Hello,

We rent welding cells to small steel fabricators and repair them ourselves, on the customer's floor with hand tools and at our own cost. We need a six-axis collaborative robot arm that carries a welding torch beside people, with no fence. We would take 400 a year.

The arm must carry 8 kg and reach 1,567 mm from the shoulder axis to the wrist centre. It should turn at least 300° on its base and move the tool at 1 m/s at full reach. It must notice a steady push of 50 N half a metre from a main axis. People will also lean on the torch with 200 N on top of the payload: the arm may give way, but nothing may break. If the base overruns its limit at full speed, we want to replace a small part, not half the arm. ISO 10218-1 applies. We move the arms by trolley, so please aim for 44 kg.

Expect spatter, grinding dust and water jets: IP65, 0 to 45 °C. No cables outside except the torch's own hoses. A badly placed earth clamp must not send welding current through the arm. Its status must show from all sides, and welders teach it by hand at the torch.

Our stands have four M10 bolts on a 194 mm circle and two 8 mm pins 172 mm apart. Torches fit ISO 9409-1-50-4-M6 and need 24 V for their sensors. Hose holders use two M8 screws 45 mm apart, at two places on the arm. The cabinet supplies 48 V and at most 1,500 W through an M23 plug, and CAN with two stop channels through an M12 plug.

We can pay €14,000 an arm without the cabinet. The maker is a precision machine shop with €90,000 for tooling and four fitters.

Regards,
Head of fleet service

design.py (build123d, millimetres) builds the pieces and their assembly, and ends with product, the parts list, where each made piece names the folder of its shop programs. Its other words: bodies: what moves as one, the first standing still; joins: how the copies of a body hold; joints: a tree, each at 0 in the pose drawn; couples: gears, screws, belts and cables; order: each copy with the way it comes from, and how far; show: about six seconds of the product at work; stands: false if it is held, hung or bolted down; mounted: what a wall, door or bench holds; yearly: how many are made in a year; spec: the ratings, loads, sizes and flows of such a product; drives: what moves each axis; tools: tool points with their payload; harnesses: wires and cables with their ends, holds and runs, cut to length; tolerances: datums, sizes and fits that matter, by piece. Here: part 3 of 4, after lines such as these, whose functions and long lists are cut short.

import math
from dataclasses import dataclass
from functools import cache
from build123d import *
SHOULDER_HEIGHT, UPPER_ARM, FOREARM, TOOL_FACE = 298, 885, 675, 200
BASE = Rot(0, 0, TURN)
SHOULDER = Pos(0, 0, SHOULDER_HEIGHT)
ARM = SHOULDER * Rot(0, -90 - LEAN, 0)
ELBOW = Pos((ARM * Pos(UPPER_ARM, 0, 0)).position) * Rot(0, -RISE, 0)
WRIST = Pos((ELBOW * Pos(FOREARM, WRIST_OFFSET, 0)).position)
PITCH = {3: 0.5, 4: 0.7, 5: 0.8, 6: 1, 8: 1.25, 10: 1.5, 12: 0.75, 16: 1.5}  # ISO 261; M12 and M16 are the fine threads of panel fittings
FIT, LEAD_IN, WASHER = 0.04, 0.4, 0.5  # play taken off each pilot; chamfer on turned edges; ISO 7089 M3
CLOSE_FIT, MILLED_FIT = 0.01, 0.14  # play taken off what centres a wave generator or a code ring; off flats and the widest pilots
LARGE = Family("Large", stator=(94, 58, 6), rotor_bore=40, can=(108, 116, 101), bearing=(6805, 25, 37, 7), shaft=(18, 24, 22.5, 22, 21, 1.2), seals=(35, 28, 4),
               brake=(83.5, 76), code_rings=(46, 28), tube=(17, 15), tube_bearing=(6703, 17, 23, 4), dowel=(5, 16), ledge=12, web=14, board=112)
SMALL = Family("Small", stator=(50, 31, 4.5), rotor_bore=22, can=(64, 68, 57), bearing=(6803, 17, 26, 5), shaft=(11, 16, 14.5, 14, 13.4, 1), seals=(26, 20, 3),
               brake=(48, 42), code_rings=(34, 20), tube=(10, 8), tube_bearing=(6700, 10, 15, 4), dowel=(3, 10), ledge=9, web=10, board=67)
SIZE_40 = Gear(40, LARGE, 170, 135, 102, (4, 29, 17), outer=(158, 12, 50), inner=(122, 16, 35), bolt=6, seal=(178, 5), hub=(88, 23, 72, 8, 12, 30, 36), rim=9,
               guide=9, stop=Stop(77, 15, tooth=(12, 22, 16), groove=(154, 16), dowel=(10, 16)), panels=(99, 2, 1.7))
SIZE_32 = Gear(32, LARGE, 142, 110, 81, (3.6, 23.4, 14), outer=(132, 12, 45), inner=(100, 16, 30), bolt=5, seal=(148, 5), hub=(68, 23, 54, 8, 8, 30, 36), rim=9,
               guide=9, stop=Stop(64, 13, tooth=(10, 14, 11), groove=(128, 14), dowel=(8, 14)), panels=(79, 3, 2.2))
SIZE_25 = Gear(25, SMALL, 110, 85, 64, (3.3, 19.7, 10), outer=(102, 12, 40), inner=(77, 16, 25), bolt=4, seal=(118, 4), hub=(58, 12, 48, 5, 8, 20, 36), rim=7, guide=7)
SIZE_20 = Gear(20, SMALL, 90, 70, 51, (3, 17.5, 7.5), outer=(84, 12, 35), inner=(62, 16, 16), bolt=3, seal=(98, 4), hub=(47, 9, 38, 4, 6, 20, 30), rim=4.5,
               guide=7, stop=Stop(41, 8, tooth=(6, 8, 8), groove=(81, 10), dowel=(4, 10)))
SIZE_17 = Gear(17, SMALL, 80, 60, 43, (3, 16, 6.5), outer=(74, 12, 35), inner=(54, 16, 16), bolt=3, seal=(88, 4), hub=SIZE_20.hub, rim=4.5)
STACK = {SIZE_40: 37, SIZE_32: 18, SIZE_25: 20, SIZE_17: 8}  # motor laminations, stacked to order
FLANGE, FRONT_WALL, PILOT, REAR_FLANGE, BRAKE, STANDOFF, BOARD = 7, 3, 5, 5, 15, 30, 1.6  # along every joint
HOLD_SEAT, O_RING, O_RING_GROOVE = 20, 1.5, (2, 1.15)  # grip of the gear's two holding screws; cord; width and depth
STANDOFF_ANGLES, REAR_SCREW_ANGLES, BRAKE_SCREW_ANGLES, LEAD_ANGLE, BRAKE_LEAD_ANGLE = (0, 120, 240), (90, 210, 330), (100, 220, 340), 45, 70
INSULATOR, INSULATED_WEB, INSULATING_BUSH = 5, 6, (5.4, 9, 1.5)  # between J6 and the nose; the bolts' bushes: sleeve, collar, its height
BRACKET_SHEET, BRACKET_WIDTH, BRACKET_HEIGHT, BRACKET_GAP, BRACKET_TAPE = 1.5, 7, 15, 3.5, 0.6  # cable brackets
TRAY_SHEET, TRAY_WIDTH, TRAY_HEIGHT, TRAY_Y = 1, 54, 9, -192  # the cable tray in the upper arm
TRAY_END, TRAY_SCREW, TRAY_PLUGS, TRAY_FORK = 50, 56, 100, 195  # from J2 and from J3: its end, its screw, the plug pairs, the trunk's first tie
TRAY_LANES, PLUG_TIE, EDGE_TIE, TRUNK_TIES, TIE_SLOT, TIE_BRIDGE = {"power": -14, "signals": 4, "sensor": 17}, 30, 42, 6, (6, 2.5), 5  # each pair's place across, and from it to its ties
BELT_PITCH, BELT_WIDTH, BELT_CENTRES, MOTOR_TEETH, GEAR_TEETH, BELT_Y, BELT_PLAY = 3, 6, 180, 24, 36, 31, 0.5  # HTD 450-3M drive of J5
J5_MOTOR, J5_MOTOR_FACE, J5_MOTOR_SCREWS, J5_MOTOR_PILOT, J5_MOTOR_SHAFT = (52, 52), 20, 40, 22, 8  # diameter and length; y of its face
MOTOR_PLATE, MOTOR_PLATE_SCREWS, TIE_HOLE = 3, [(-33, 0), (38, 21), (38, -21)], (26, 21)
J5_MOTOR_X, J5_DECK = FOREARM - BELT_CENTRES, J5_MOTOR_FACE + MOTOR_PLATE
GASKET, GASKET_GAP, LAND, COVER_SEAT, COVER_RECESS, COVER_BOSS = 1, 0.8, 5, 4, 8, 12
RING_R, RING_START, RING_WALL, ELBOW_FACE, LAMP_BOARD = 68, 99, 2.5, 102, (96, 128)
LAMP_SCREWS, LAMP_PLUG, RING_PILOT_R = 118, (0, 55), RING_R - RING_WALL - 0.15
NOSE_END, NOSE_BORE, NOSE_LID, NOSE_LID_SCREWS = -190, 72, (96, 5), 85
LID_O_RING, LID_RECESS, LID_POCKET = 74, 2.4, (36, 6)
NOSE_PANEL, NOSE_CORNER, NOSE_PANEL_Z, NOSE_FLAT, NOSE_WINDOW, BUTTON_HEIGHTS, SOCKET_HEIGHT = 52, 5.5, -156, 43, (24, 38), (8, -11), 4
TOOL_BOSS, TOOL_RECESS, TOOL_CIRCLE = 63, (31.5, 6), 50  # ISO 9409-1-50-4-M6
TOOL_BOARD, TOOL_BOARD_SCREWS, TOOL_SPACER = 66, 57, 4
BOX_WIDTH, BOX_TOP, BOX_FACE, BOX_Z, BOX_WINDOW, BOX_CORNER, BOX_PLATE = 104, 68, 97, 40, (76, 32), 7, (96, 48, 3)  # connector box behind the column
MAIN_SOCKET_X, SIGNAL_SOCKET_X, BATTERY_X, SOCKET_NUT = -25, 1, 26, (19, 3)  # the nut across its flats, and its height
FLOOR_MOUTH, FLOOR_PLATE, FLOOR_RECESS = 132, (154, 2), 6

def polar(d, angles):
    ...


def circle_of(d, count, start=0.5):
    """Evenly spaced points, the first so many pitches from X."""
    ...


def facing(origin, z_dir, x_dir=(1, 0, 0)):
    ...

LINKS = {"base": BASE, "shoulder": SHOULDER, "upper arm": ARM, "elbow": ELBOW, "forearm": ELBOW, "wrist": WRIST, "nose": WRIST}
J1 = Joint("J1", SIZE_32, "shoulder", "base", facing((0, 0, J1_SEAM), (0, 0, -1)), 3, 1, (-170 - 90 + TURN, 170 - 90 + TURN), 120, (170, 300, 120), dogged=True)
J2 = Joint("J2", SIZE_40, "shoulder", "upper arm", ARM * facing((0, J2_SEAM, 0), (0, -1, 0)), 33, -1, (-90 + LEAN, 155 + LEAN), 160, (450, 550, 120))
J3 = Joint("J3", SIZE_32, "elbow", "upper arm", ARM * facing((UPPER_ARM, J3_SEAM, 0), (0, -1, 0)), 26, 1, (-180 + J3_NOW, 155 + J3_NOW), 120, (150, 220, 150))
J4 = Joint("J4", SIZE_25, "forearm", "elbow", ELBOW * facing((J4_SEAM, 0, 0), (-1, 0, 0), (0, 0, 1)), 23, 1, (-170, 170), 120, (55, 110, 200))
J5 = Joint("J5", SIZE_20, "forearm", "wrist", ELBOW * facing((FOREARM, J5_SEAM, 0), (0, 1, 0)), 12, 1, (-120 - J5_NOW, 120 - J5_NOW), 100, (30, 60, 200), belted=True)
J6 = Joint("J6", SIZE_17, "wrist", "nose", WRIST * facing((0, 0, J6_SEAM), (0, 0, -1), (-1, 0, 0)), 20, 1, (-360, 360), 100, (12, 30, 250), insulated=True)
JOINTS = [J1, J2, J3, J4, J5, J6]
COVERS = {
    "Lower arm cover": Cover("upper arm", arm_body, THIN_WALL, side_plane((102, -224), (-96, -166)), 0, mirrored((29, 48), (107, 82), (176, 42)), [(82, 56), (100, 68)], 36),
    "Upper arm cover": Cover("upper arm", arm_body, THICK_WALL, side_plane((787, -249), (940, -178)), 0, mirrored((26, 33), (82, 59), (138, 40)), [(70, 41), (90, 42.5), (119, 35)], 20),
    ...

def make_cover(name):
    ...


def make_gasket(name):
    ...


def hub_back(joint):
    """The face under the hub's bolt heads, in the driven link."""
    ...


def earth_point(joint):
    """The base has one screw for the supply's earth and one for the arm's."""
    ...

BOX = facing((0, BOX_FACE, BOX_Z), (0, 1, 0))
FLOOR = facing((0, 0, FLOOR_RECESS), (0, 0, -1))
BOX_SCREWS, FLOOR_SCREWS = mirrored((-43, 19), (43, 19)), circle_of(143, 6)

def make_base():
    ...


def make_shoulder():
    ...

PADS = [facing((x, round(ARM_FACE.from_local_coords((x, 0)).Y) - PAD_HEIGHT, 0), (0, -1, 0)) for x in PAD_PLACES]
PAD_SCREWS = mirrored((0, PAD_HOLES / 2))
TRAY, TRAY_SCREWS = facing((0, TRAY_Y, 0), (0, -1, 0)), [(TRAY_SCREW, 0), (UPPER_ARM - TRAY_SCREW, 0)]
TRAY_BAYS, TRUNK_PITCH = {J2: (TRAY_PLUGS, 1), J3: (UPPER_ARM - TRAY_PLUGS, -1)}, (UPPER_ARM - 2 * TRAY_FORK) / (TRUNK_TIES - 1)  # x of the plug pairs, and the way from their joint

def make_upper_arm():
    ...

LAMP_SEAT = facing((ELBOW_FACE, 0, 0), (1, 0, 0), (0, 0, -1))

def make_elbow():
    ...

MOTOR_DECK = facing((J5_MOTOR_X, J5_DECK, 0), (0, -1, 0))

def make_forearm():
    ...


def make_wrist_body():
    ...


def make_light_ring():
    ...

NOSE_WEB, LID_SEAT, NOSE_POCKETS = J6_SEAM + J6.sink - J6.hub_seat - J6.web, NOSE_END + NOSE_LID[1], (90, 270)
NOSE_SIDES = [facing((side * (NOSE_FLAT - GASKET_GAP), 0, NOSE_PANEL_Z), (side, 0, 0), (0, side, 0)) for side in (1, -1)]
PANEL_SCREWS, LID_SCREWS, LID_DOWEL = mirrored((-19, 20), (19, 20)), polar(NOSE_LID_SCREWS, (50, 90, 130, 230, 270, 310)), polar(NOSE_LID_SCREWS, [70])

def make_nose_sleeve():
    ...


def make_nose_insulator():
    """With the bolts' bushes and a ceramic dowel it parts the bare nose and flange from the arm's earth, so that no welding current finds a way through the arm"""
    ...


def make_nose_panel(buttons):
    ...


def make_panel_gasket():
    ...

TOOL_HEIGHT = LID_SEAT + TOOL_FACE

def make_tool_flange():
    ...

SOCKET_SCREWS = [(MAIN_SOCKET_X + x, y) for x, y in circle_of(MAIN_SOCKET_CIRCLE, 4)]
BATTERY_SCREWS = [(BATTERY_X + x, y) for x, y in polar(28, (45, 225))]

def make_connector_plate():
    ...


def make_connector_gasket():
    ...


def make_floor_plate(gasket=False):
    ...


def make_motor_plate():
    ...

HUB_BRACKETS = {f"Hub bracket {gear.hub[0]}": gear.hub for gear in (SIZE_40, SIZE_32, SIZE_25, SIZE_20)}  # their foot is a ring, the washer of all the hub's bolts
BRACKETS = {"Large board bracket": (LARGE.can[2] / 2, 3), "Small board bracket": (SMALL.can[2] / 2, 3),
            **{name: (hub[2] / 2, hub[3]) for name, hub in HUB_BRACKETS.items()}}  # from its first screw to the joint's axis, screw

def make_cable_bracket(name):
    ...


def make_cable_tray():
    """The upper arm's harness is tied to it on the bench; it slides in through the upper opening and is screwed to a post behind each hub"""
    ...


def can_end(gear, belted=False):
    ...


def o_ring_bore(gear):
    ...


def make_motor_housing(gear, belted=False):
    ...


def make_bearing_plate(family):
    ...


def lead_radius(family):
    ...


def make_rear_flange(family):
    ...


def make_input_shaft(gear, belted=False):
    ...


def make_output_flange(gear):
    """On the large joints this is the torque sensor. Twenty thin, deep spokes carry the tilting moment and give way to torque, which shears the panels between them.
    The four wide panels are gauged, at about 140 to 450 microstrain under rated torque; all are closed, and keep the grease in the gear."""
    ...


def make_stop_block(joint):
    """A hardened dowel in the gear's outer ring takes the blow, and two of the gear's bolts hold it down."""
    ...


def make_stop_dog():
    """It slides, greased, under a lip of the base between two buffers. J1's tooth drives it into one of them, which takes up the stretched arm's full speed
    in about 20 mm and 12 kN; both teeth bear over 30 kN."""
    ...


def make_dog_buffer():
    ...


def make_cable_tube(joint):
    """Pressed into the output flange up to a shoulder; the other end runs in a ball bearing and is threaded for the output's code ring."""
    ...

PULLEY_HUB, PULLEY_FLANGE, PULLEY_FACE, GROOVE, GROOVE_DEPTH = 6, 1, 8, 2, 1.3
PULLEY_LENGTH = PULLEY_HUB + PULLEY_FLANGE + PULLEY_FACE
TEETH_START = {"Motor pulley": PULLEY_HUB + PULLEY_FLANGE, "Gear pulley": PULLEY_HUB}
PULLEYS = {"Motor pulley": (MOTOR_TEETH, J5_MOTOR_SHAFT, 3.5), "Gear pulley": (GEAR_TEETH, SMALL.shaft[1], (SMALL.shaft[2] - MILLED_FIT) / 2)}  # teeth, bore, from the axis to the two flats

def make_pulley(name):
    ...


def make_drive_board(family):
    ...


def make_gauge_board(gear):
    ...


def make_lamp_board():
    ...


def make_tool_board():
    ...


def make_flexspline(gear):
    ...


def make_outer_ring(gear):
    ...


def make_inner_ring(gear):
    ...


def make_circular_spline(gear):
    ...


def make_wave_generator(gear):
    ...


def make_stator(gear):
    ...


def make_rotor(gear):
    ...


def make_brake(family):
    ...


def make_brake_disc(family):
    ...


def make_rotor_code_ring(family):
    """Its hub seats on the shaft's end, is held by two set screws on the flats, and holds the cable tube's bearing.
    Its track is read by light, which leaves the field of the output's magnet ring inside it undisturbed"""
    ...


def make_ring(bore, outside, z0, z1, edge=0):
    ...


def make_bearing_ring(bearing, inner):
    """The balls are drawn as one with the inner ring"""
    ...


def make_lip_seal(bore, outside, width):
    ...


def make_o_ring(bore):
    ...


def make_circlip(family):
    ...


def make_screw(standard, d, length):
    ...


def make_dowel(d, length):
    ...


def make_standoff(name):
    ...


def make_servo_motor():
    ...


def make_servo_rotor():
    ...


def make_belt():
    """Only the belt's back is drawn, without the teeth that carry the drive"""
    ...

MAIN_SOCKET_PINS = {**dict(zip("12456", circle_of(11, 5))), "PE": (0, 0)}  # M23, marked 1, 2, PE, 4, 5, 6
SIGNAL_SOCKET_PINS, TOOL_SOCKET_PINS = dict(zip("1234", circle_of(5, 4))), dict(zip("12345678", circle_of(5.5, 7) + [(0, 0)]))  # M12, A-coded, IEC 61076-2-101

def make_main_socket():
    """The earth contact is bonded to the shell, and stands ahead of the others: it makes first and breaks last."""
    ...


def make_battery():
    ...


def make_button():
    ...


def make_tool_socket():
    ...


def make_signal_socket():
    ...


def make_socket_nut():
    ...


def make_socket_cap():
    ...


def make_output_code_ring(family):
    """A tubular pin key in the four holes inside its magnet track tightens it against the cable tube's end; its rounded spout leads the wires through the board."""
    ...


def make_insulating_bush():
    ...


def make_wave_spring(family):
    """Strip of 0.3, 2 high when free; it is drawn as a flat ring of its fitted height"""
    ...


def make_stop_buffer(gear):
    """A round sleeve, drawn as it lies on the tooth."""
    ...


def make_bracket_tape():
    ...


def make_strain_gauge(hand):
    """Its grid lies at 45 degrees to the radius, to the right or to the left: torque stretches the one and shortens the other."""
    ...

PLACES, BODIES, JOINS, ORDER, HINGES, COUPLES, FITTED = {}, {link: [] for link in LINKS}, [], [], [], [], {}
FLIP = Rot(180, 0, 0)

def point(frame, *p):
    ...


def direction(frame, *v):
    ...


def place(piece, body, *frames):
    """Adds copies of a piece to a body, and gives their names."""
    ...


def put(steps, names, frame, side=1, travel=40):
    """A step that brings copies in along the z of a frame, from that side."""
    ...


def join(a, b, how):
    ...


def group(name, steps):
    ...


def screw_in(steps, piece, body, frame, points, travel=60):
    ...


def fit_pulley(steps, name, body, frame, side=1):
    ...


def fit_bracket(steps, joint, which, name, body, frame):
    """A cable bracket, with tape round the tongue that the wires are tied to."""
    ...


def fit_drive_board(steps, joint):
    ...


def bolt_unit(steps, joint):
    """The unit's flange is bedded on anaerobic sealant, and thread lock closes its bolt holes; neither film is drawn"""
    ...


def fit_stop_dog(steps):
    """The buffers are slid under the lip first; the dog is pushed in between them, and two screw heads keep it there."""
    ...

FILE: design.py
def seal_seam(steps, joint, casting):
    """The lip seal in the link that a joint drives."""
    join(put(steps, place(f"Seam seal size {joint.gear.size}", joint.output, joint.at * Pos(0, 0, joint.seal_top)), joint.at, -1), casting, "press")


def bolt_hub(steps, joint):
    (hub, _, circle, bolt, count, length, _), back = joint.gear.hub, LINKS[joint.output] * hub_back(joint)
    first, bolts = back * Rot(0, 0, HUB_BRACKET_ANGLE[joint]), circle_of(circle, count, 0)
    if joint.insulated:
        put(steps, place("Insulating bush", joint.output, *(first * Pos(p) for p in bolts)), first, 1, 190)
        first *= Pos(0, 0, INSULATING_BUSH[2])
    fit_bracket(steps, joint, "hub", f"Hub bracket {hub}", joint.output, first * Pos(bolts[0]))
    screw_in(steps, f"Screw M{bolt}x{length}", joint.output, first * Pos(0, 0, BRACKET_SHEET), bolts, 190)


def fit_earth_screw(steps, joint):
    seat = LINKS[joint.output] * hub_back(joint) * Pos(0, 0, 0.8)
    FITTED[joint, "earth"] = [screw_in(steps, "Earth screw M4x8", joint.output, seat, [spot], 190) for spot in earth_point(joint)]

def close_cover(steps, name):
    cover = COVERS[name]
    seat = LINKS[cover.link] * cover.seat.location
    put(steps, place(f"{name} gasket", cover.link, seat * Pos(0, 0, (GASKET_GAP - GASKET) / 2)), seat)
    put(steps, place(name, cover.link, seat * Pos(0, 0, GASKET_GAP)), seat)
    screw_in(steps, "Screw M4x12", cover.link, seat * Pos(0, 0, GASKET_GAP + COVER_SEAT), cover.screws)


def build_connector_plate():
    steps, back = [], BASE * BOX * Pos(0, 0, GASKET_GAP)
    face = back * Pos(0, 0, BOX_PLATE[2])
    put(steps, place("Connector plate", "base", back), face)
    for name, x in (("Signal socket", SIGNAL_SOCKET_X), ("Main socket", MAIN_SOCKET_X), ("Encoder battery", BATTERY_X)):
        put(steps, place(name, "base", face * Pos(x, 0)), face)
        if name == "Signal socket":
            put(steps, place("Socket nut", "base", back * Pos(x, 0, -SOCKET_NUT[1])), face, -1)
    screw_in(steps, "Screw M3x6", "base", face * Pos(0, 0, 3), SOCKET_SCREWS + BATTERY_SCREWS)
    return group("connector plate", steps)


def build_base():
    shoulder, steps = [], []
    put(shoulder, place("Shoulder", "shoulder", SHOULDER), SHOULDER)
    bolt_unit(shoulder, J1)
    bolt_unit(shoulder, J2)
    base = put(steps, place("Base", "base", BASE), BASE)
    fit_stop_dog(steps)
    seal_seam(steps, J1, base)
    put(steps, group("shoulder", shoulder), BASE, 1, 90)
    bolt_hub(steps, J1)
    for part, frame, thickness, screw, screws in (("Connector", BASE * BOX, BOX_PLATE[2], "Screw M4x12", BOX_SCREWS), ("Floor", BASE * FLOOR, FLOOR_PLATE[1], "Button screw M4x10", FLOOR_SCREWS)):
        put(steps, place(f"{part} gasket", "base", frame * Pos(0, 0, (GASKET_GAP - GASKET) / 2)), frame)
        put(steps, build_connector_plate() if part == "Connector" else place("Floor plate", "base", frame * Pos(0, 0, GASKET_GAP)), frame)
        screw_in(steps, screw, "base", frame * Pos(0, 0, GASKET_GAP + thickness), screws)
        if part == "Connector":
            fit_earth_screw(steps, J1)
    return group("base and shoulder", steps)


def build_upper_arm():
    steps, wired = [], []
    arm, tray = put(steps, place("Upper arm", "upper arm", ARM), ARM), ARM * TRAY
    put(wired, place("Cable tray", "upper arm", tray), tray)
    steps.append({"put": group("wired tray", wired), "path": [direction(tray, 0, 0, 2), direction(tray, UPPER_ARM + 40, 0, 0)]})
    screw_in(steps, "Button screw M4x10", "upper arm", tray * Pos(0, 0, TRAY_SHEET), TRAY_SCREWS, 90)
    for joint in (J2, J3):
        seal_seam(steps, joint, arm)
    for pad in PADS:
        screw_in(steps, "Button screw M8x12", "upper arm", ARM * pad * Pos(0, 0, -4.5), PAD_SCREWS)
    return group("upper arm", steps)


def build_forearm():
    steps, motor, face = [], [], ELBOW * facing((J5_MOTOR_X, J5_MOTOR_FACE, 0), (0, 1, 0))
    put(steps, place("Forearm", "forearm", ELBOW), ELBOW)
    bolt_unit(steps, J4)
    bolt_unit(steps, J5)
    servo = place("J5 servo motor", "forearm", face) + place("J5 servo rotor", "J5 rotor", face)
    FITTED[J5, "stator"], FITTED[J5, "rotor"] = servo
    put(motor, servo, face)
    put(motor, place("Motor plate", "forearm", face), face)
    screw_in(motor, "Screw M3x8", "forearm", face * Pos(0, 0, MOTOR_PLATE), circle_of(J5_MOTOR_SCREWS, 4))
    pulley = fit_pulley(motor, "Motor pulley", "J5 rotor", face * Pos(0, 0, BELT_Y - J5_MOTOR_FACE + BELT_WIDTH / 2 + BELT_PLAY + TEETH_START["Motor pulley"]) * FLIP, -1)
    put(steps, group("J5 motor", motor), face, -1, 110)
    steps.append({"put": place("Toothed belt", "forearm", face * Pos(0, 0, BELT_Y - J5_MOTOR_FACE)), "in_place": "threaded"})  # the endless belt is slipped over the slack pulleys
    screw_in(steps, "Screw M4x12", "forearm", ELBOW * MOTOR_DECK * Pos(0, 0, MOTOR_PLATE), MOTOR_PLATE_SCREWS, 90)
    fit_drive_board(steps, J5)
    HINGES.append({"name": "J5 rotor", "type": "hinge", "on": "forearm", "moves": "J5 rotor", "at": point(face, 0, 0, 0), "axis": [0, 1, 0]})
    COUPLES.append({"follows": "J5 rotor", "drive": "J5 input", "between": [pulley, FITTED[J5, "pulley"]], "belt": "Toothed belt-1"})
    return group("forearm", steps)


def build_elbow():
    steps, lamp = [], ELBOW * LAMP_SEAT
    elbow = put(steps, place("Elbow", "elbow", ELBOW), ELBOW)
    put(steps, place("Washer M3", "elbow", *(lamp * Pos(p) for p in circle_of(LAMP_SCREWS, 4))), lamp)
    put(steps, place("Lamp board", "elbow", lamp * Pos(0, 0, WASHER)), lamp)
    screw_in(steps, "Screw M3x8", "elbow", lamp * Pos(0, 0, WASHER + BOARD), circle_of(LAMP_SCREWS, 4))
    ring = join(put(steps, place("Light ring", "elbow", lamp * Pos(0, 0, RING_START - ELBOW_FACE)), lamp), elbow, "glue")
    join(put(steps, place("Seam seal size 25", "elbow", J4.at * Pos(0, 0, J4.seal_top)), lamp), ring, "press")
    put(steps, build_forearm(), lamp, 1, 60)
    bolt_hub(steps, J4)
    bolt_unit(steps, J3)
    return group("elbow and forearm", steps)


TOOL = WRIST * facing((0, 0, LID_SEAT), (0, 0, -1))
TOOL_BOARD_SEAT = TOOL * FLIP * Pos(0, 0, TOOL_SPACER)


def build_wrist():
    steps = []
    seal_seam(steps, J5, put(steps, place("Wrist body", "wrist", WRIST), WRIST))
    return group("wrist", steps)


def fit_nose(steps):
    """J6 goes in after the wrist is bolted on, as its board stands before the J5 hub."""
    nose, lid, corners = [], [], polar(TOOL_BOARD_SCREWS, REAR_SCREW_ANGLES)
    bolt_unit(steps, J6)
    sleeve = put(nose, place("Nose sleeve", "nose", WRIST), WRIST)
    seal_seam(nose, J6, sleeve)
    join(put(nose, place("Dowel 3x10", "nose", TOOL * Pos(*LID_DOWEL[0], -6)), TOOL), sleeve, "press")
    put(steps, place("Nose insulator", "nose", J6.at * Pos(0, 0, J6.gear.face)), TOOL)
    put(steps, group("nose", nose), TOOL)
    bolt_hub(steps, J6)
    put(lid, place("Tool flange", "nose", TOOL), TOOL)
    put(lid, place("Spacer", "nose", *(TOOL * FLIP * Pos(p) for p in corners)), TOOL, -1)
    put(lid, place("Tool board", "nose", TOOL_BOARD_SEAT), TOOL, -1)
    screw_in(lid, "Screw M3x10", "nose", TOOL_BOARD_SEAT * Pos(0, 0, BOARD), corners)
    put(lid, place(f"O-ring {LID_O_RING}", "nose", TOOL * Pos(0, 0, O_RING_GROOVE[1] / 2)), TOOL, -1)
    put(steps, group("tool flange", lid), TOOL)
    screw_in(steps, "Button screw M4x10", "nose", TOOL * Pos(0, 0, NOSE_LID[1] - LID_RECESS), LID_SCREWS)
    for name, side in zip(("Button panel", "Socket panel"), NOSE_SIDES):
        panel, seat = [], WRIST * side * Pos(0, 0, GASKET_GAP)
        put(steps, place("Panel gasket", "nose", WRIST * side * Pos(0, 0, (GASKET_GAP - GASKET) / 2)), seat)
        put(panel, place(name, "nose", seat), seat)
        if name == "Button panel":
            put(panel, place("Teach button", "nose", *(seat * Pos(0, y, 8) for y in BUTTON_HEIGHTS)), seat)
        else:
            socket = put(panel, place("Tool socket", "nose", seat * Pos(0, SOCKET_HEIGHT, 8)), seat)
            join(put(panel, place("Socket cap", "nose", seat * Pos(0, SOCKET_HEIGHT, 8)), seat), socket, "press")  # it pulls off by hand
        put(steps, group(name.lower(), panel), seat)
        screw_in(steps, "Screw M3x8", "nose", seat * Pos(0, 0, 3.5), PANEL_SCREWS)


HUB_BRACKET_ANGLE = {J1: 22.5, J2: 195, J3: 22.5, J4: 292.5, J5: 210, J6: 90}  # at which hub bolt each tongue starts
LINE = []
put(LINE, build_base(), BASE)
for built, axis_joint, side in ((build_upper_arm(), J2, 1), (build_elbow(), J3, -1), (build_wrist(), J5, 1)):
    put(LINE, built, axis_joint.at, side, 70)
    bolt_hub(LINE, axis_joint)
fit_earth_screw(LINE, J2)
fit_nose(LINE)
for cover_name in COVERS:
    close_cover(LINE, cover_name)
ORDER += LINE


def copies(piece, shape):
    return [frame * shape for frame in PLACES[piece]]


# ================================================================ wiring
# The controller's cabinet feeds the main socket with 48 V behind a 32 A fuse, and the signal socket with CAN and two 48 V stop channels, each behind 0.5 A; it takes up the braking energy.
# The main socket has 48 V on 1 and 2, the return on 4 and 5, and 6 free. Its earth contact goes to a screw of its own in the base; the return meets earth nowhere in the arm.
# Its stop button opens both channels; either takes the gate supply from every drive and lets the brakes fall in. The 3.6 V cell in the base keeps the stored turn counts.
# Two AWG12 a pole reach J1 to J3; J3's board fuses the two AWG20 to J4 at 10 A, and each small board the two AWG24 behind it at 5 A.
# Each drive board makes its own 12 V, 1 A and 3.3 V, 0.3 A, carries its joint's two encoders, and has the plugs J1 and J2 supply in and on, J3 motor, J4 brake (24 V by pulsing,
# fused at 0.75 A), J5 torque sensor or the servo's encoder; the large one also J6 fused bus and signals on, J7 signals in, J8 light ring.
# The tool board makes 24 V, fused at 0.5 A, for the tool socket and reads the teach buttons. Base and upper arm are earthed by a ring terminal, the other castings by a screw of their board.
# Every joint's harness is threaded, pinned and tested on the bench, and is plugged where the links part. Its wires are fine-stranded, and are tied at the middle of the joint's travel.
POWER, SIGNALS = ["+48V", "PE", "GND"] * 2, ["CANH", "CANL", "STO1", "STO2", "VBAT"]  # each plug's nets, from pin 1 on
MAIN_SOCKET, SIGNAL_SOCKET = {1: 1, 2: 4, 4: 3, 5: 6}, ["STO1", "CANH", "STO2", "CANL"]  # socket's pin: power plug's pin; the stop channels lie on opposite pins
EARTH_PIN, FUSED = 5, "+48V_ON"  # the power plugs' pin for a casting's earth lead
BUS, FUSED_BUS = ([plus, plus, "GND", "GND", "PE", *SIGNALS] for plus in ("+48V", FUSED))
MOTOR_PLUG, BRAKE_PLUG, SENSOR_PLUG, LIGHT_PLUG = ["U", "V", "W"], ["+48V_BRAKE", "BRAKE"], ["+3V3", "SCL", "SDA", "GND"], ["+12V", "LAMP"]
TOOL_PLUG = ["IN1", "IN2", "IN3", "IN4", "+24V_TOOL", "OUT1", "OUT2", "GND"]
COLOURS = {"GND": "black", "PE": "green-yellow", "CANH": "yellow", "CANL": "green", "STO1": "orange", "STO2": "violet", "VBAT": "brown", "U": "red", "V": "white", "W": "black",
           "SCL": "white", "IN1": "white", "IN2": "grey", "IN3": "green", "IN4": "yellow", "OUT2": "violet"}
MOTOR_WIRES = {J1: (14, 9), J2: (12, 17), J3: (14, 9), J4: (20, 4.8), J5: (22, 2.5), J6: (22, 1.3)}  # AWG, amps
TIE_HEIGHT, BUNDLE, BELT_TAPE_X, HARNESSES = 8, {LARGE: 9, SMALL: 4}, 600, []
BASE_BAY = BASE * facing((0, 12, 22), (0, 1, 0))  # where J1's plug pairs lie, z away from the joint
PLUG_PAIRS = {"power": ("Mega-Fit 2x3", -30, 13, 8), "signals": ("Micro-Fit 2x3", 20, 7, 2.5), "sensor": ("Micro-Fit 2x2", 36, 7, 2.5)}  # all latch: kind, place in the base, height, bundle
TO_PLUG, SENSOR_LOOP = {"power": 16.5, "signals": 22.5, "sensor": 22.5}, 85  # free lengths from a tie on the tray


def frame_of(copy):
    piece, number = copy.rsplit("-", 1)
    return PLACES[piece][int(number) - 1]


def plug(board, ref, threaded=False, **more):
    return {"board": board, "ref": ref, **({"fitted_in_place": True} if threaded else {}), **more}


def drive_plug(joint, ref, **more):
    like_plugs = joint.gear.family is LARGE and ref in ("J1", "J2")
    return plug(FITTED[joint, "board"], ref, **({"keyed": "labels IN and ON"} if like_plugs else {}), **more)


def pair_plug(joint, which, mate, side, **more):
    """One half of a plug pair; side -1 is the joint's own."""
    kind, across, height, _ = PLUG_PAIRS[which]
    at = BASE_BAY * Pos(across, 0) if joint is J1 else on_tray(*TRAY_BAYS[joint], TRAY_LANES[which], height + 0.5)
    return {"by": kind, "at": point(at, 0, 0, 0), "out": direction(at, 0, 0, side), "row": direction(at, side, 0, 0), "body": joint.output, "mates": mate, **more}


def on_tray(x, way, lane, height):
    """The middle of something that lies on the cable tray, with z along the arm."""
    return ARM * TRAY * facing((x, lane, TRAY_SHEET + height / 2), (way, 0, 0), (0, 1, 0))


def tray_tie(*place, **more):
    at = on_tray(*place)
    return {"tie": "Cable tray-1", "at": point(at, 0, 0, 0), "along": direction(at, 0, 0, 1), **more}


def plug_tie(joint, which, side, **more):
    """The plug pairs in the upper arm are tied down close behind their halves."""
    x, way = TRAY_BAYS[joint]
    return tray_tie(x + side * way * PLUG_TIE, way, TRAY_LANES[which], PLUG_PAIRS[which][3], **more)


def edge_tie(joint, **more):
    """The torque sensor's lead is tied to the tray's side, and loops back into its plug."""
    x, way = TRAY_BAYS[joint]
    return tray_tie(x - way * EDGE_TIE, way, TRAY_WIDTH / 2 - 3.5, PLUG_PAIRS["sensor"][3] + 1, **more)


def terminal(copy, by, frame, pitch):
    """Wires that leave along the z of a frame in the copy's coordinates, in a row along its x."""
    at = frame_of(copy) * frame
    return {"on": copy, "by": by, "at": point(at, 0, 0, 0), "out": direction(at, 0, 0, 1), "row": direction(at, 1, 0, 0), "pitch": pitch}


def solder_cups(copy, z, places):
    return {**terminal(copy, "solder", Pos(0, 0, z) * FLIP, 2), "pins": {pin: point(frame_of(copy), x, y, z) for pin, (x, y) in places.items()}}


def earth_ring(joint, number=0, turn=0):
    screw = FITTED[joint, "earth"][number]
    at = frame_of(screw) * Rot(0, 0, turn)
    return {"on": screw, "by": "ring M4", "at": point(at, 0, 0, -0.8), "out": direction(at, 1, 0, 0), "row": direction(at, 0, 0, 1), "after": screw}


def ties(joint):
    """They hold the bundle on a joint's axis, at both ends of its tube."""
    holds = {}
    for which in ("rear", "hub"):
        bracket = FITTED[joint, f"{which} bracket"]
        at, (reach, _) = frame_of(bracket), BRACKETS[bracket.rsplit("-", 1)[0]]
        holds[which] = {"tie": FITTED[joint, f"{which} tape"], "at": point(at, BRACKET_GAP - BRACKET_TAPE - BUNDLE[joint.gear.family] / 2 - reach, 0, TIE_HEIGHT), "along": direction(at, 0, 0, 1),
                        "after": f"@{joint.name} {which} bracket"}
    return holds


def forearm_tape(x, y, z, **more):
    return {"by": "tape", "on": "Forearm-1", "at": point(ELBOW, x, y, z), "along": direction(ELBOW, 1, 0, 0), **more}


def wire(net, a, b, gauge=26, amps=0.02, paired=False):
    kind = "PTFE flex twisted pair" if paired or net in SIGNALS[:2] else "PTFE flex"
    return [net, a, b, f"AWG{gauge} {kind} {COLOURS.get(net, 'red' if net[0] == '+' else 'blue')}", 0 if net == "PE" else amps]


def wires(nets, a, b, *size, first=(1, 1)):
    """Pin to pin, from the first pin at each end."""
    return [wire(net, f"{a}.{first[0] + k}", f"{b}.{first[1] + k}", *size) for k, net in enumerate(nets)]


def sensor_wires(a, b):
    """Clock and data are each twisted with one of the supply wires, and every reading carries a check sum."""
    return wires(SENSOR_PLUG, a, b, 26, 0.02, True)


def power_wires(a, b, amps):
    return [each for pin, each in enumerate(wires(POWER, a, b, 12, amps / 2), 1) if pin != EARTH_PIN]


def bus_wires(a, b, gauge, amps):
    return wires([f"{FUSED}>+48V"] * 2 + BUS[2:5], a, b, gauge, amps / 2) + wires(SIGNALS, a, b, first=(6, 6))


def harness(name, after, ends, holds, runs, *bundles):
    HARNESSES.append({"name": name, "after": after, "ends": ends, "holds": holds, "runs": runs, "wires": sum(bundles, [])})


def lead(name, after, source, target, way, bundle, **holds):
    harness(name, after, {"from": source, "to": target}, holds, [{"via": ["from", *way, "to"], "cover": "twisted"}], bundle)


def wire_motor(joint):
    """Motor and brake leads go round the drive board's rim, through its notches."""
    gear, family, board = joint.gear, joint.gear.family, FITTED[joint, "board"]
    motor_length, brake_length, pitch = (110, 60, 3) if family is LARGE else (78, 54, 1.5)
    notch, phases = lambda angle: point(frame_of(board), *polar(family.board - 6, [-angle])[0], BOARD), wires(MOTOR_PLUG, "from", "to", *MOTOR_WIRES[joint])
    brake = terminal(FITTED[joint, "brake"], "lead", Rot(0, 0, BRAKE_LEAD_ANGLE) * facing((family.brake[0] / 2, 0, -7), (1, 0, 0), (0, 1, 0)), 1.2)
    lead(f"{joint.name} brake leads", board, brake, plug(board, "J4"), [brake_length, notch(BRAKE_LEAD_ANGLE)], wires(BRAKE_PLUG, "from", "to", 26, 0.4))
    if joint.belted:
        d, length = J5_MOTOR
        for name, ref, r, z, angle, way, tape, bundle in (("motor", "J3", d / 2, -16, -15, [103, "wall", 120, point(ELBOW, FOREARM - 15, 5, -25)], (13, -50.5), phases),
                                                         ("encoder", "J5", d / 2 - 6, 5 - length, 10, [118, "wall", 85], (11, 50.5), sensor_wires("from", "to"))):
            outlet = terminal(FITTED[joint, "stator"], "lead", Rot(0, 0, -angle) * facing((r, 0, z), (1, 0, 0), (0, 1, 0)), 1.3)
            lead(f"{joint.name} {name} leads", board, outlet, plug(board, ref), way, bundle, wall=forearm_tape(BELT_TAPE_X, *tape))
    else:
        stator = terminal(FITTED[joint, "stator"], "lead", Rot(0, 0, LEAD_ANGLE) * facing((lead_radius(family), 0, can_end(gear) + 3), (0, 0, -1), (0, 1, 0)), pitch)
        lead(f"{joint.name} motor leads", board, stator, plug(board, "J3", True), [motor_length, notch(LEAD_ANGLE)], phases)


def wire_large_joint(joint, other, plugged, amps, through, to_pairs, pigtail):
    """From the drive board through the tube to three plug pairs. The torque sensor's lead is plugged on the bench, and comes through the web as the hub is offered up."""
    name, gauges, onward = f"{joint.name} harness", FITTED[joint, "gauge board"], joint is J2
    ends = {"power": drive_plug(joint, "J2" if onward else "J1", threaded=True), "signals": drive_plug(joint, "J6" if onward else "J7", threaded=onward), "sensor": drive_plug(joint, "J5")}
    runs, holds, in_arm = [["rear", through, "hub"]], ties(joint), joint in TRAY_BAYS
    for which, board_length, pair_length in zip(PLUG_PAIRS, (80 if onward else 62, 68, 48), to_pairs):
        ends[f"{which} pair"] = pair_plug(joint, which, f"{joint.name} sensor lead.to" if which == "sensor" else f"{other}.{joint.name} {which}", -1, after=plugged)
        runs.append(["rear", board_length, which])
        if in_arm:
            holds[f"{which} tie"] = plug_tie(joint, which, -1, after=plugged)
            runs += [{"via": ["hub", pair_length, f"{which} tie"], "cover": "braid"}, [f"{which} tie", TO_PLUG[which], f"{which} pair"]]
        else:
            runs.append(["hub", pair_length, f"{which} pair"])
    earth = [wire("PE", f"power.{EARTH_PIN}", "earth.1", 12)] * onward
    if earth:
        ends["earth"] = earth_ring(joint)
        runs.append(["hub", 100, "earth"])
    harness(name, f"@{joint.name} rear bracket", ends, holds, runs, power_wires("power", "power pair", amps), earth,
            wires(SIGNALS, "signals", "signals pair", first=(6 if onward else 1, 1)), sensor_wires("sensor", "sensor pair"))
    way, tie = ([pigtail, "edge", SENSOR_LOOP], {"edge": edge_tie(joint, after=plugged)}) if in_arm else ([pigtail], {})
    lead(f"{joint.name} sensor lead", gauges, plug(gauges, "J1"), pair_plug(joint, "sensor", f"{name}.sensor pair", 1, after=plugged), way, sensor_wires("from", "to"), **tie)


def arm_plug(joint, which, **more):
    return {f"{joint.name} {which}": pair_plug(joint, which, f"{joint.name} harness.{which} pair", 1, **more)}


def wire_main_axes():
    in_base = {"after": "@connector plate"}
    ends = {"main": solder_cups("Main socket-1", -12, MAIN_SOCKET_PINS), "signal": solder_cups("Signal socket-1", -13, SIGNAL_SOCKET_PINS), "earth": earth_ring(J1), "arm earth": earth_ring(J1, 1, -90),
            "cell": terminal("Encoder battery-1", "lead", Pos(0, 0, -30) * FLIP, 3), **arm_plug(J1, "power", **in_base), **arm_plug(J1, "signals", **in_base)}
    harness("Base harness", "Encoder battery-1", ends, {},
            [["J1 power", 75, "main"], ["main", 120, "earth"], ["J1 power", 55, "arm earth"], ["main", 80, "cell"], ["cell", 70, "J1 signals"], ["J1 signals", 85, "signal"]],
            [wire(POWER[pin - 1], f"main.{contact}", f"J1 power.{pin}", 12, 16) for contact, pin in MAIN_SOCKET.items()],
            [wire(net, f"signal.{contact}", f"J1 signals.{SIGNALS.index(net) + 1}") for contact, net in enumerate(SIGNAL_SOCKET, 1)],
            [wire("VBAT", "cell.1", "J1 signals.5"), wire("GND", "cell.2", "main.4"), wire("PE", "main.PE", "earth.1", 12), wire("PE", "arm earth.1", "J1 power.2", 12)])
    wire_large_joint(J1, "Base harness", "@connector plate", 32, 185, (62, 60, 70), 125)

    harness("Shoulder power leads", "@J1 hub bracket", {"J1": drive_plug(J1, "J2"), "J2": drive_plug(J2, "J1")}, {}, [["J1", 140, point(SHOULDER, 18, 62, -15), "J2"]], power_wires("J1", "J2", 32))
    lead("Shoulder signal leads", "@J1 hub bracket", drive_plug(J1, "J6"), drive_plug(J2, "J7"), [160], wires(SIGNALS, "from", "to", first=(6, 1)))

    wire_large_joint(J2, "Upper arm harness", "@J2 hub bracket", 19, 212, (85, 85, 85), 130)
    ends = {name: end for joint in (J2, J3) for which in ("power", "signals") for name, end in arm_plug(joint, which, after=f"@{joint.name} hub bracket").items()}
    trunk = {f"trunk {k + 1}": tray_tie(TRAY_FORK + k * TRUNK_PITCH, 1, 0, BUNDLE[LARGE] + 0.5) for k in range(TRUNK_TIES)}
    first, *others = trunk
    holds, runs = dict(trunk), [{"via": [first, *(each for tie in others for each in (TRUNK_PITCH + 0.5, tie))], "cover": "braid"}]
    for joint, fork in ((J2, first), (J3, others[-1])):
        for which, length in (("power", 68), ("signals", 66)):
            end = f"{joint.name} {which}"
            holds[f"{end} tie"] = plug_tie(joint, which, 1)
            runs += [{"via": [fork, length, f"{end} tie"], "cover": "braid"}, [f"{end} tie", TO_PLUG[which], end]]
    harness("Upper arm harness", "Cable tray-1", ends, holds, runs,
            power_wires("J2 power", "J3 power", 19), wires(SIGNALS, "J2 signals", "J3 signals"))
    wire_large_joint(J3, "Upper arm harness", "@J3 hub bracket", 19, 183, (90, 85, 90), 68)


def wire_wrist():
    harness("J4 harness", "@J4 rear bracket", {"J3": drive_plug(J3, "J6", after="@J3 unit"), "J4": drive_plug(J4, "J1", threaded=True)}, ties(J4),
            [["J3", 85, "hub", 156, "rear", 44, "J4"]], bus_wires("J3", "J4", 20, 9.4))

    plate = {"tie": "Motor plate-1", "at": point(ELBOW * MOTOR_DECK * Pos(TIE_HOLE), 0, 8, MOTOR_PLATE / 2), "along": direction(ELBOW, 1, 0, 0.1), "after": "@J5 motor"}
    holds = {"hatch": forearm_tape(290, 4, 45, after="@J5 motor"), "plate": plate, "wall": forearm_tape(BELT_TAPE_X, 18, 49, after=FITTED[J5, "board"])}
    harness("Forearm harness", "@J4 rear bracket", {"J4": drive_plug(J4, "J2"), "J5": drive_plug(J5, "J1", after=FITTED[J5, "board"])}, holds,
            [{"via": ["J4", 105, "hatch", 238, "plate"], "cover": "braid"}, ["plate", 92, "wall", 120, point(ELBOW, FOREARM - 15, 5, 30), "J5"]], bus_wires("J4", "J5", 24, 4.2))

    harness("J5 harness", "@J5 rear bracket", {"J5": drive_plug(J5, "J2", threaded=True), "J6": drive_plug(J6, "J1", after="@J6 unit")}, ties(J5),
            [["J5", 44, "rear", 122, "hub", 60, "J6"]], bus_wires("J5", "J6", 24, 1.8))

    harness("J6 harness", "@J6 rear bracket", {"J6": drive_plug(J6, "J2", threaded=True), "tool": plug("Tool board-1", "J1")}, ties(J6),
            [["J6", 44, "rear", 135, "hub", 75, "tool"]], [each for each in bus_wires("J6", "tool", 24, 0.4)[:7] if each[0] != "PE"])


def wire_fittings():
    lead("Light ring leads", "@J3 unit", drive_plug(J3, "J8"), plug("Lamp board-1", "J1"), [135], wires(LIGHT_PLUG, "from", "to", 26, 0.2))
    for k in (1, 2):
        lead(f"Button {k} leads", "@tool flange", terminal(f"Teach button-{k}", "solder", Pos(0, 0, -15) * FLIP, 3), plug("Tool board-1", f"J{k + 1}", keyed=f"label {k}"), [70],
             wires([f"BUTTON{k}", "GND"], "from", "to", 28))
    harness("Tool socket leads", "@tool flange", {"socket": solder_cups("Tool socket-1", -13, TOOL_SOCKET_PINS), "tool": plug("Tool board-1", "J4")}, {},
            [["socket", 72, "tool"]], wires(TOOL_PLUG, "socket", "tool", 28, 0.5))


for axis_joint in JOINTS:
    wire_motor(axis_joint)
wire_main_axes()
wire_wrist()
wire_fittings()
if __name__ == "__main__":
    assembly = Compound(children=[
        *copies("Base", make_base()),  # Base
        *copies("Shoulder", make_shoulder()),  # Shoulder
        *copies("Upper arm", make_upper_arm()),  # Upper arm
        *copies("Elbow", make_elbow()),  # Elbow
        *copies("Forearm", make_forearm()),  # Forearm
        *copies("Wrist body", make_wrist_body()),  # Wrist body
        *copies("Lower arm cover", make_cover("Lower arm cover")),  # Lower arm cover
        *copies("Lower arm cover gasket", make_gasket("Lower arm cover")),  # Lower arm cover gasket
        *copies("Upper arm cover", make_cover("Upper arm cover")),  # Upper arm cover
        *copies("Upper arm cover gasket", make_gasket("Upper arm cover")),  # Upper arm cover gasket
        *copies("Wrist side cover", make_cover("Wrist side cover")),  # Wrist side cover
        *copies("Wrist side cover gasket", make_gasket("Wrist side cover")),  # Wrist side cover gasket
        *copies("Forearm hatch", make_cover("Forearm hatch")),  # Forearm hatch
        *copies("Forearm hatch gasket", make_gasket("Forearm hatch")),  # Forearm hatch gasket
        *copies("Shoulder cap", make_cover("Shoulder cap")),  # Shoulder cap
        *copies("Shoulder cap gasket", make_gasket("Shoulder cap")),  # Shoulder cap gasket
        *copies("Elbow cap", make_cover("Elbow cap")),  # Elbow cap
        *copies("Elbow cap gasket", make_gasket("Elbow cap")),  # Elbow cap gasket
        *copies("Wrist cap", make_cover("Wrist cap")),  # Wrist cap
        *copies("Wrist cap gasket", make_gasket("Wrist cap")),  # Wrist cap gasket
        *copies("Floor plate", make_floor_plate()),  # Floor plate
        *copies("Floor gasket", make_floor_plate(gasket=True)),  # Floor gasket
        *copies("Connector plate", make_connector_plate()),  # Connector plate
        *copies("Connector gasket", make_connector_gasket()),  # Connector gasket
        *copies("Main socket", make_main_socket()),  # Main socket
        *copies("Signal socket", make_signal_socket()),  # Signal socket
        *copies("Socket nut", make_socket_nut()),  # Socket nut
        *copies("Encoder battery", make_battery()),  # Encoder battery
        *copies("J1 stop block", make_stop_block(J1)),  # J1 stop block
        *copies("Stop dog", make_stop_dog()),  # Stop dog
        *copies("Stop dog buffer", make_dog_buffer()),  # Stop dog buffer
        *copies("Cable tray", make_cable_tray()),  # Cable tray
        *copies("Light ring", make_light_ring()),  # Light ring
        *copies("Lamp board", make_lamp_board()),  # Lamp board
        *copies("Nose sleeve", make_nose_sleeve()),  # Nose sleeve
        *copies("Nose insulator", make_nose_insulator()),  # Nose insulator
        *copies("Insulating bush", make_insulating_bush()),  # Insulating bush
        *copies("Ceramic dowel", make_dowel(3, 14)),  # Ceramic dowel
        *copies("Button panel", make_nose_panel(buttons=True)),  # Button panel
        *copies("Socket panel", make_nose_panel(buttons=False)),  # Socket panel
        *copies("Panel gasket", make_panel_gasket()),  # Panel gasket
        *copies("Teach button", make_button()),  # Teach button
        *copies("Tool socket", make_tool_socket()),  # Tool socket
        *copies("Socket cap", make_socket_cap()),  # Socket cap
        *copies("Tool flange", make_tool_flange()),  # Tool flange
        *copies("Tool board", make_tool_board()),  # Tool board
        *copies("J5 bearing housing", make_motor_housing(SIZE_20, belted=True)),  # J5 bearing housing
        *copies("J5 input shaft", make_input_shaft(SIZE_20, belted=True)),  # J5 input shaft
        *copies("J5 cable tube", make_cable_tube(J5)),  # J5 cable tube
        *copies("J5 servo motor", make_servo_motor()),  # J5 servo motor
        *copies("J5 servo rotor", make_servo_rotor()),  # J5 servo rotor
        *copies("Motor plate", make_motor_plate()),  # Motor plate
        *copies("Motor pulley", make_pulley("Motor pulley")),  # Motor pulley
        *copies("Gear pulley", make_pulley("Gear pulley")),  # Gear pulley
        *copies("Pulley encoder ring", make_ring(SMALL.code_rings[1] + 3, SMALL.code_rings[0], -1, 0)),  # Pulley encoder ring
        *copies("Toothed belt", make_belt()),  # Toothed belt
        *copies("Motor housing size 40", make_motor_housing(SIZE_40)),  # Motor housing size 40
        *copies("Rotor shaft size 40", make_input_shaft(SIZE_40)),  # Rotor shaft size 40
        *copies("Torque sensor size 40", make_output_flange(SIZE_40)),  # Torque sensor size 40
        *copies("Stator size 40", make_stator(SIZE_40)),  # Stator size 40
        *copies("Rotor size 40", make_rotor(SIZE_40)),  # Rotor size 40
        *copies("Wave generator size 40", make_wave_generator(SIZE_40)),  # Wave generator size 40
        *copies("Flexspline size 40", make_flexspline(SIZE_40)),  # Flexspline size 40
        *copies("Circular spline size 40", make_circular_spline(SIZE_40)),  # Circular spline size 40
        *copies("Crossed roller outer ring size 40", make_outer_ring(SIZE_40)),  # Crossed roller outer ring size 40
        *copies("Crossed roller inner ring size 40", make_inner_ring(SIZE_40)),  # Crossed roller inner ring size 40
        *copies("O-ring 139", make_o_ring(o_ring_bore(SIZE_40))),  # O-ring 139
        *copies("Stop block size 40", make_stop_block(J2)),  # Stop block size 40
        *copies("Stop buffer size 40", make_stop_buffer(SIZE_40)),  # Stop buffer size 40
        *copies("Seam seal size 40", make_lip_seal(SIZE_40.d, *SIZE_40.seal)),  # Seam seal size 40
        *copies("Cable tube size 40", make_cable_tube(J2)),  # Cable tube size 40
        *copies("Motor housing size 32", make_motor_housing(SIZE_32)),  # Motor housing size 32
        *copies("Rotor shaft size 32", make_input_shaft(SIZE_32)),  # Rotor shaft size 32
        *copies("Torque sensor size 32", make_output_flange(SIZE_32)),  # Torque sensor size 32
        *copies("Stator size 32", make_stator(SIZE_32)),  # Stator size 32
        *copies("Rotor size 32", make_rotor(SIZE_32)),  # Rotor size 32
        *copies("Wave generator size 32", make_wave_generator(SIZE_32)),  # Wave generator size 32
        *copies("Flexspline size 32", make_flexspline(SIZE_32)),  # Flexspline size 32

        *copies("Circular spline size 32", make_circular_spline(SIZE_32)),  # Circular spline size 32
        *copies("Crossed roller outer ring size 32", make_outer_ring(SIZE_32)),  # Crossed roller outer ring size 32
        *copies("Crossed roller inner ring size 32", make_inner_ring(SIZE_32)),  # Crossed roller inner ring size 32
        *copies("O-ring 114", make_o_ring(o_ring_bore(SIZE_32))),  # O-ring 114
        *copies("Stop block size 32", make_stop_block(J3)),  # Stop block size 32
        *copies("Stop buffer size 32", make_stop_buffer(SIZE_32)),  # Stop buffer size 32
        *copies("Seam seal size 32", make_lip_seal(SIZE_32.d, *SIZE_32.seal)),  # Seam seal size 32
        *copies("Cable tube size 32", make_cable_tube(J1)),  # Cable tube size 32
        *copies("Motor housing size 25", make_motor_housing(SIZE_25)),  # Motor housing size 25
        *copies("Rotor shaft size 25", make_input_shaft(SIZE_25)),  # Rotor shaft size 25
        *copies("Output flange size 25", make_output_flange(SIZE_25)),  # Output flange size 25
        *copies("Stator size 25", make_stator(SIZE_25)),  # Stator size 25
        *copies("Rotor size 25", make_rotor(SIZE_25)),  # Rotor size 25
        *copies("Wave generator size 25", make_wave_generator(SIZE_25)),  # Wave generator size 25
        *copies("Flexspline size 25", make_flexspline(SIZE_25)),  # Flexspline size 25
        *copies("Circular spline size 25", make_circular_spline(SIZE_25)),  # Circular spline size 25
        *copies("Crossed roller outer ring size 25", make_outer_ring(SIZE_25)),  # Crossed roller outer ring size 25
        *copies("Crossed roller inner ring size 25", make_inner_ring(SIZE_25)),  # Crossed roller inner ring size 25
        *copies("O-ring 89", make_o_ring(o_ring_bore(SIZE_25))),  # O-ring 89
        *copies("Seam seal size 25", make_lip_seal(SIZE_25.d, *SIZE_25.seal)),  # Seam seal size 25
        *copies("Cable tube size 25", make_cable_tube(J4)),  # Cable tube size 25
        *copies("Output flange size 20", make_output_flange(SIZE_20)),  # Output flange size 20
        *copies("Wave generator size 20", make_wave_generator(SIZE_20)),  # Wave generator size 20
        *copies("Flexspline size 20", make_flexspline(SIZE_20)),  # Flexspline size 20
        *copies("Circular spline size 20", make_circular_spline(SIZE_20)),  # Circular spline size 20
        *copies("Crossed roller outer ring size 20", make_outer_ring(SIZE_20)),  # Crossed roller outer ring size 20
        *copies("Crossed roller inner ring size 20", make_inner_ring(SIZE_20)),  # Crossed roller inner ring size 20
        *copies("O-ring 74", make_o_ring(o_ring_bore(SIZE_20))),  # O-ring 74
        *copies("Stop block size 20", make_stop_block(J5)),  # Stop block size 20
        *copies("Stop buffer size 20", make_stop_buffer(SIZE_20)),  # Stop buffer size 20
        *copies("Seam seal size 20", make_lip_seal(SIZE_20.d, *SIZE_20.seal)),  # Seam seal size 20
        *copies("Motor housing size 17", make_motor_housing(SIZE_17)),  # Motor housing size 17
        *copies("Rotor shaft size 17", make_input_shaft(SIZE_17)),  # Rotor shaft size 17
        *copies("Output flange size 17", make_output_flange(SIZE_17)),  # Output flange size 17
        *copies("Stator size 17", make_stator(SIZE_17)),  # Stator size 17
        *copies("Rotor size 17", make_rotor(SIZE_17)),  # Rotor size 17
        *copies("Wave generator size 17", make_wave_generator(SIZE_17)),  # Wave generator size 17
        *copies("Flexspline size 17", make_flexspline(SIZE_17)),  # Flexspline size 17
        *copies("Circular spline size 17", make_circular_spline(SIZE_17)),  # Circular spline size 17
        *copies("Crossed roller outer ring size 17", make_outer_ring(SIZE_17)),  # Crossed roller outer ring size 17
        *copies("Crossed roller inner ring size 17", make_inner_ring(SIZE_17)),  # Crossed roller inner ring size 17
        *copies("O-ring 64", make_o_ring(o_ring_bore(SIZE_17))),  # O-ring 64
        *copies("Seam seal size 17", make_lip_seal(SIZE_17.d, *SIZE_17.seal)),  # Seam seal size 17
        *copies("Cable tube size 17", make_cable_tube(J6)),  # Cable tube size 17
        *copies("Large rear flange", make_rear_flange(LARGE)),  # Large rear flange
        *copies("Large drive board", make_drive_board(LARGE)),  # Large drive board
        *copies("Large board bracket", make_cable_bracket("Large board bracket")),  # Large board bracket
        *copies("Large brake", make_brake(LARGE)),  # Large brake
        *copies("Large brake disc", make_brake_disc(LARGE)),  # Large brake disc
        *copies("Medium brake", make_brake(LARGE)),  # Medium brake
        *copies("Medium brake disc", make_brake_disc(LARGE)),  # Medium brake disc
        *copies("Large rotor encoder ring", make_rotor_code_ring(LARGE)),  # Large rotor encoder ring
        *copies("Large output encoder ring", make_output_code_ring(LARGE)),  # Large output encoder ring
        *copies("Large ball bearing outer ring", make_bearing_ring(LARGE.bearing, inner=False)),  # Large ball bearing outer ring
        *copies("Large ball bearing inner ring", make_bearing_ring(LARGE.bearing, inner=True)),  # Large ball bearing inner ring
        *copies("Large bearing plate", make_bearing_plate(LARGE)),  # Large bearing plate
        *copies("Large tube bearing outer ring", make_bearing_ring(LARGE.tube_bearing, inner=False)),  # Large tube bearing outer ring
        *copies("Large tube bearing inner ring", make_bearing_ring(LARGE.tube_bearing, inner=True)),  # Large tube bearing inner ring
        *copies("Large wave spring", make_wave_spring(LARGE)),  # Large wave spring
        *copies("Large shaft seal", make_lip_seal(LARGE.track, *LARGE.seals[::2])),  # Large shaft seal
        *copies("Large tube seal", make_lip_seal(LARGE.shaft[3], *LARGE.seals[1:])),  # Large tube seal
        *copies("Large circlip", make_circlip(LARGE)),  # Large circlip
        *copies("Small rear flange", make_rear_flange(SMALL)),  # Small rear flange
        *copies("Small drive board", make_drive_board(SMALL)),  # Small drive board
        *copies("Small board bracket", make_cable_bracket("Small board bracket")),  # Small board bracket
        *copies("Small brake", make_brake(SMALL)),  # Small brake
        *copies("Small brake disc", make_brake_disc(SMALL)),  # Small brake disc
        *copies("Small rotor encoder ring", make_rotor_code_ring(SMALL)),  # Small rotor encoder ring
        *copies("Small output encoder ring", make_output_code_ring(SMALL)),  # Small output encoder ring
        *copies("Small ball bearing outer ring", make_bearing_ring(SMALL.bearing, inner=False)),  # Small ball bearing outer ring
        *copies("Small ball bearing inner ring", make_bearing_ring(SMALL.bearing, inner=True)),  # Small ball bearing inner ring
        *copies("Small bearing plate", make_bearing_plate(SMALL)),  # Small bearing plate
        *copies("Small tube bearing outer ring", make_bearing_ring(SMALL.tube_bearing, inner=False)),  # Small tube bearing outer ring
        *copies("Small tube bearing inner ring", make_bearing_ring(SMALL.tube_bearing, inner=True)),  # Small tube bearing inner ring
        *copies("Small wave spring", make_wave_spring(SMALL)),  # Small wave spring
        *copies("Small shaft seal", make_lip_seal(SMALL.track, *SMALL.seals[::2])),  # Small shaft seal
        *copies("Small tube seal", make_lip_seal(SMALL.shaft[3], *SMALL.seals[1:])),  # Small tube seal
        *copies("Small circlip", make_circlip(SMALL)),  # Small circlip
        *copies("Hub bracket 88", make_cable_bracket("Hub bracket 88")),  # Hub bracket 88
        *copies("Hub bracket 68", make_cable_bracket("Hub bracket 68")),  # Hub bracket 68
        *copies("Hub bracket 58", make_cable_bracket("Hub bracket 58")),  # Hub bracket 58
        *copies("Hub bracket 47", make_cable_bracket("Hub bracket 47")),  # Hub bracket 47
        *copies("Bracket tape", make_bracket_tape()),  # Bracket tape
        *copies("Right-hand strain gauge", make_strain_gauge(1)),  # Right-hand strain gauge
        *copies("Left-hand strain gauge", make_strain_gauge(-1)),  # Left-hand strain gauge
        *copies("Gauge board size 40", make_gauge_board(SIZE_40)),  # Gauge board size 40
        *copies("Gauge board size 32", make_gauge_board(SIZE_32)),  # Gauge board size 32
        *copies("Standoff", make_standoff("Standoff")),  # Standoff
        *copies("J5 standoff", make_standoff("J5 standoff")),  # J5 standoff
        *copies("Spacer", make_ring(3.2, 6, 0, TOOL_SPACER)),  # Spacer
        *copies("Washer M3", make_ring(3.2, 7, 0, WASHER)),  # Washer M3
        *copies("Dowel 10x16", make_dowel(10, 16)),  # Dowel 10x16
        *copies("Dowel 8x14", make_dowel(8, 14)),  # Dowel 8x14
        *copies("Dowel 5x16", make_dowel(5, 16)),  # Dowel 5x16
        *copies("Dowel 4x10", make_dowel(4, 10)),  # Dowel 4x10
        *copies("Dowel 3x10", make_dowel(3, 10)),  # Dowel 3x10
        *copies("Screw M3x6, thread lock", make_screw("ISO4762", 3, 6)),  # Screw M3x6, thread lock
        *copies("Screw M3x8, thread lock", make_screw("ISO4762", 3, 8)),  # Screw M3x8, thread lock
        *copies("Screw M3x10, thread lock", make_screw("ISO4762", 3, 10)),  # Screw M3x10, thread lock
        *copies("Screw M3x16, thread lock", make_screw("ISO4762", 3, 16)),  # Screw M3x16, thread lock
        *copies("Screw M3x20, thread lock", make_screw("ISO4762", 3, 20)),  # Screw M3x20, thread lock
        *copies("Screw M3x25, thread lock", make_screw("ISO4762", 3, 25)),  # Screw M3x25, thread lock
        *copies("Screw M3x35, thread lock", make_screw("ISO4762", 3, 35)),  # Screw M3x35, thread lock
        *copies("Screw M3x40, thread lock", make_screw("ISO4762", 3, 40)),  # Screw M3x40, thread lock
        *copies("Screw M4x12, thread lock", make_screw("ISO4762", 4, 12)),  # Screw M4x12, thread lock
        *copies("Screw M4x20, thread lock", make_screw("ISO4762", 4, 20)),  # Screw M4x20, thread lock
        *copies("Screw M4x25, thread lock", make_screw("ISO4762", 4, 25)),  # Screw M4x25, thread lock
        *copies("Screw M4x40, thread lock", make_screw("ISO4762", 4, 40)),  # Screw M4x40, thread lock
        *copies("Screw M5x20, thread lock", make_screw("ISO4762", 5, 20)),  # Screw M5x20, thread lock
        *copies("Screw M5x30, thread lock", make_screw("ISO4762", 5, 30)),  # Screw M5x30, thread lock
        *copies("Screw M5x45, thread lock", make_screw("ISO4762", 5, 45)),  # Screw M5x45, thread lock
        *copies("Screw M5x50, thread lock", make_screw("ISO4762", 5, 50)),  # Screw M5x50, thread lock
        *copies("Screw M6x35, thread lock", make_screw("ISO4762", 6, 35)),  # Screw M6x35, thread lock
        *copies("Screw M6x50, thread lock", make_screw("ISO4762", 6, 50)),  # Screw M6x50, thread lock
        *copies("Screw M6x55, thread lock", make_screw("ISO4762", 6, 55)),  # Screw M6x55, thread lock
        *copies("Screw M8x30, thread lock", make_screw("ISO4762", 8, 30)),  # Screw M8x30, thread lock
        *copies("Earth screw M4x8, thread lock", make_screw("ISO4762", 4, 8)),  # Earth screw M4x8, thread lock
        *copies("Button screw M4x10, thread lock", make_screw("ISO7380", 4, 10)),  # Button screw M4x10, thread lock
        *copies("Button screw M8x12, thread lock", make_screw("ISO7380", 8, 12)),  # Button screw M8x12, thread lock
        *copies("Set screw M3x5, thread lock", make_screw("ISO4026", 3, 5)),  # Set screw M3x5, thread lock
    ])


# ================================================================ product
WHITE, NICKEL = "#f1f1ee paint", "#8d7f76 metal"
PIECES, TOLERANCES = {}, {}


def made(material, finish, *names, **more):
    PIECES.update({name: {"folder": name.lower().replace(" ", "_"), "material": material, "finish": finish, **more} for name in names})


def bought(name, what, finish=None, material=None, **more):
    PIECES[name] = {"bought": what, **({"finish": finish} if finish else {}), **({"material": material} if material else {}), **more}


def close_fit(name, size, d, z):
    TOLERANCES.setdefault(name, {"features": []})["features"].append({"at": [0, -d / 2, z], "size": size})


def tapped(holes):
    return [{"male": False, "d": holes.d, "pitch": PITCH[holes.d], "from": point(holes.at, x, y, 0), "to": point(holes.at, x, y, -holes.depth)} for x, y in holes.points]


def stud(d, length):
    return [{"male": True, "d": d, "pitch": PITCH[d], "from": [0, 0, 0], "to": [0, 0, -length]}]


made("aluminium A356", WHITE, "Base", "Shoulder", "Upper arm", "Elbow", "Forearm", "Wrist body", *COVERS)
made("rubber NBR", "grey rubber", "Floor gasket", "Connector gasket", "Panel gasket", *(f"{name} gasket" for name in COVERS))
made("aluminium 5052-H32", WHITE, "Floor plate", "Connector plate")
made("aluminium 5052-H32", "aluminium", "Motor plate", "Cable tray")
made("alloy steel 42CrMo4", "zinc steel", "J1 stop block", "Stop dog")
made("TPU", "orange rubber", "Stop dog buffer")  # urethane plate of 65 Shore D
made("aluminium 6061-T6", NICKEL, "Nose sleeve", "Button panel", "Socket panel")
made("aluminium 6061-T6", "aluminium", *PULLEYS)
close_fit("Gear pulley", "H7", SMALL.shaft[1], PULLEY_HUB)
close_fit("Gear pulley", "JS6", SMALL.tube_bearing[2] - CLOSE_FIT, PULLEY_LENGTH - 4)
made("phenolic laminate", "brown plastic", "Nose insulator")
made("steel C45", NICKEL, "Tool flange")
close_fit("Tool flange", "H7", TOOL_RECESS[0], TOOL_HEIGHT - 3)
made("steel DC01", "zinc steel", "Large board bracket", "Small board bracket")
made("structural steel S355", "zinc steel", *HUB_BRACKETS, "Large bearing plate", "Small bearing plate")
made("PC", "#a9efcb plastic", "Light ring")
made("FR4", "green plastic", "Large drive board", "Small drive board", "Gauge board size 40", "Gauge board size 32", "Lamp board", "Tool board")
MOTORS = {SIZE_40: ("750 W, 4 N m", 940, 320), SIZE_32: ("400 W, 2 N m", 500, 160), SIZE_25: ("200 W, 0.64 N m", 175, 50), SIZE_17: ("50 W, 0.25 N m", 85, 20)}  # grams of stator and rotor
for its_gear, (motor_name, *motor_grams) in MOTORS.items():
    for part_name, look, grams in zip(("Stator", "Rotor"), ("copper", "blackened steel"), motor_grams):
        bought(f"{part_name} size {its_gear.size}", f"frameless servo motor {its_gear.family.stator[0]} x {STACK[its_gear]}, 48 V {motor_name}", look, "steel", grams=grams)
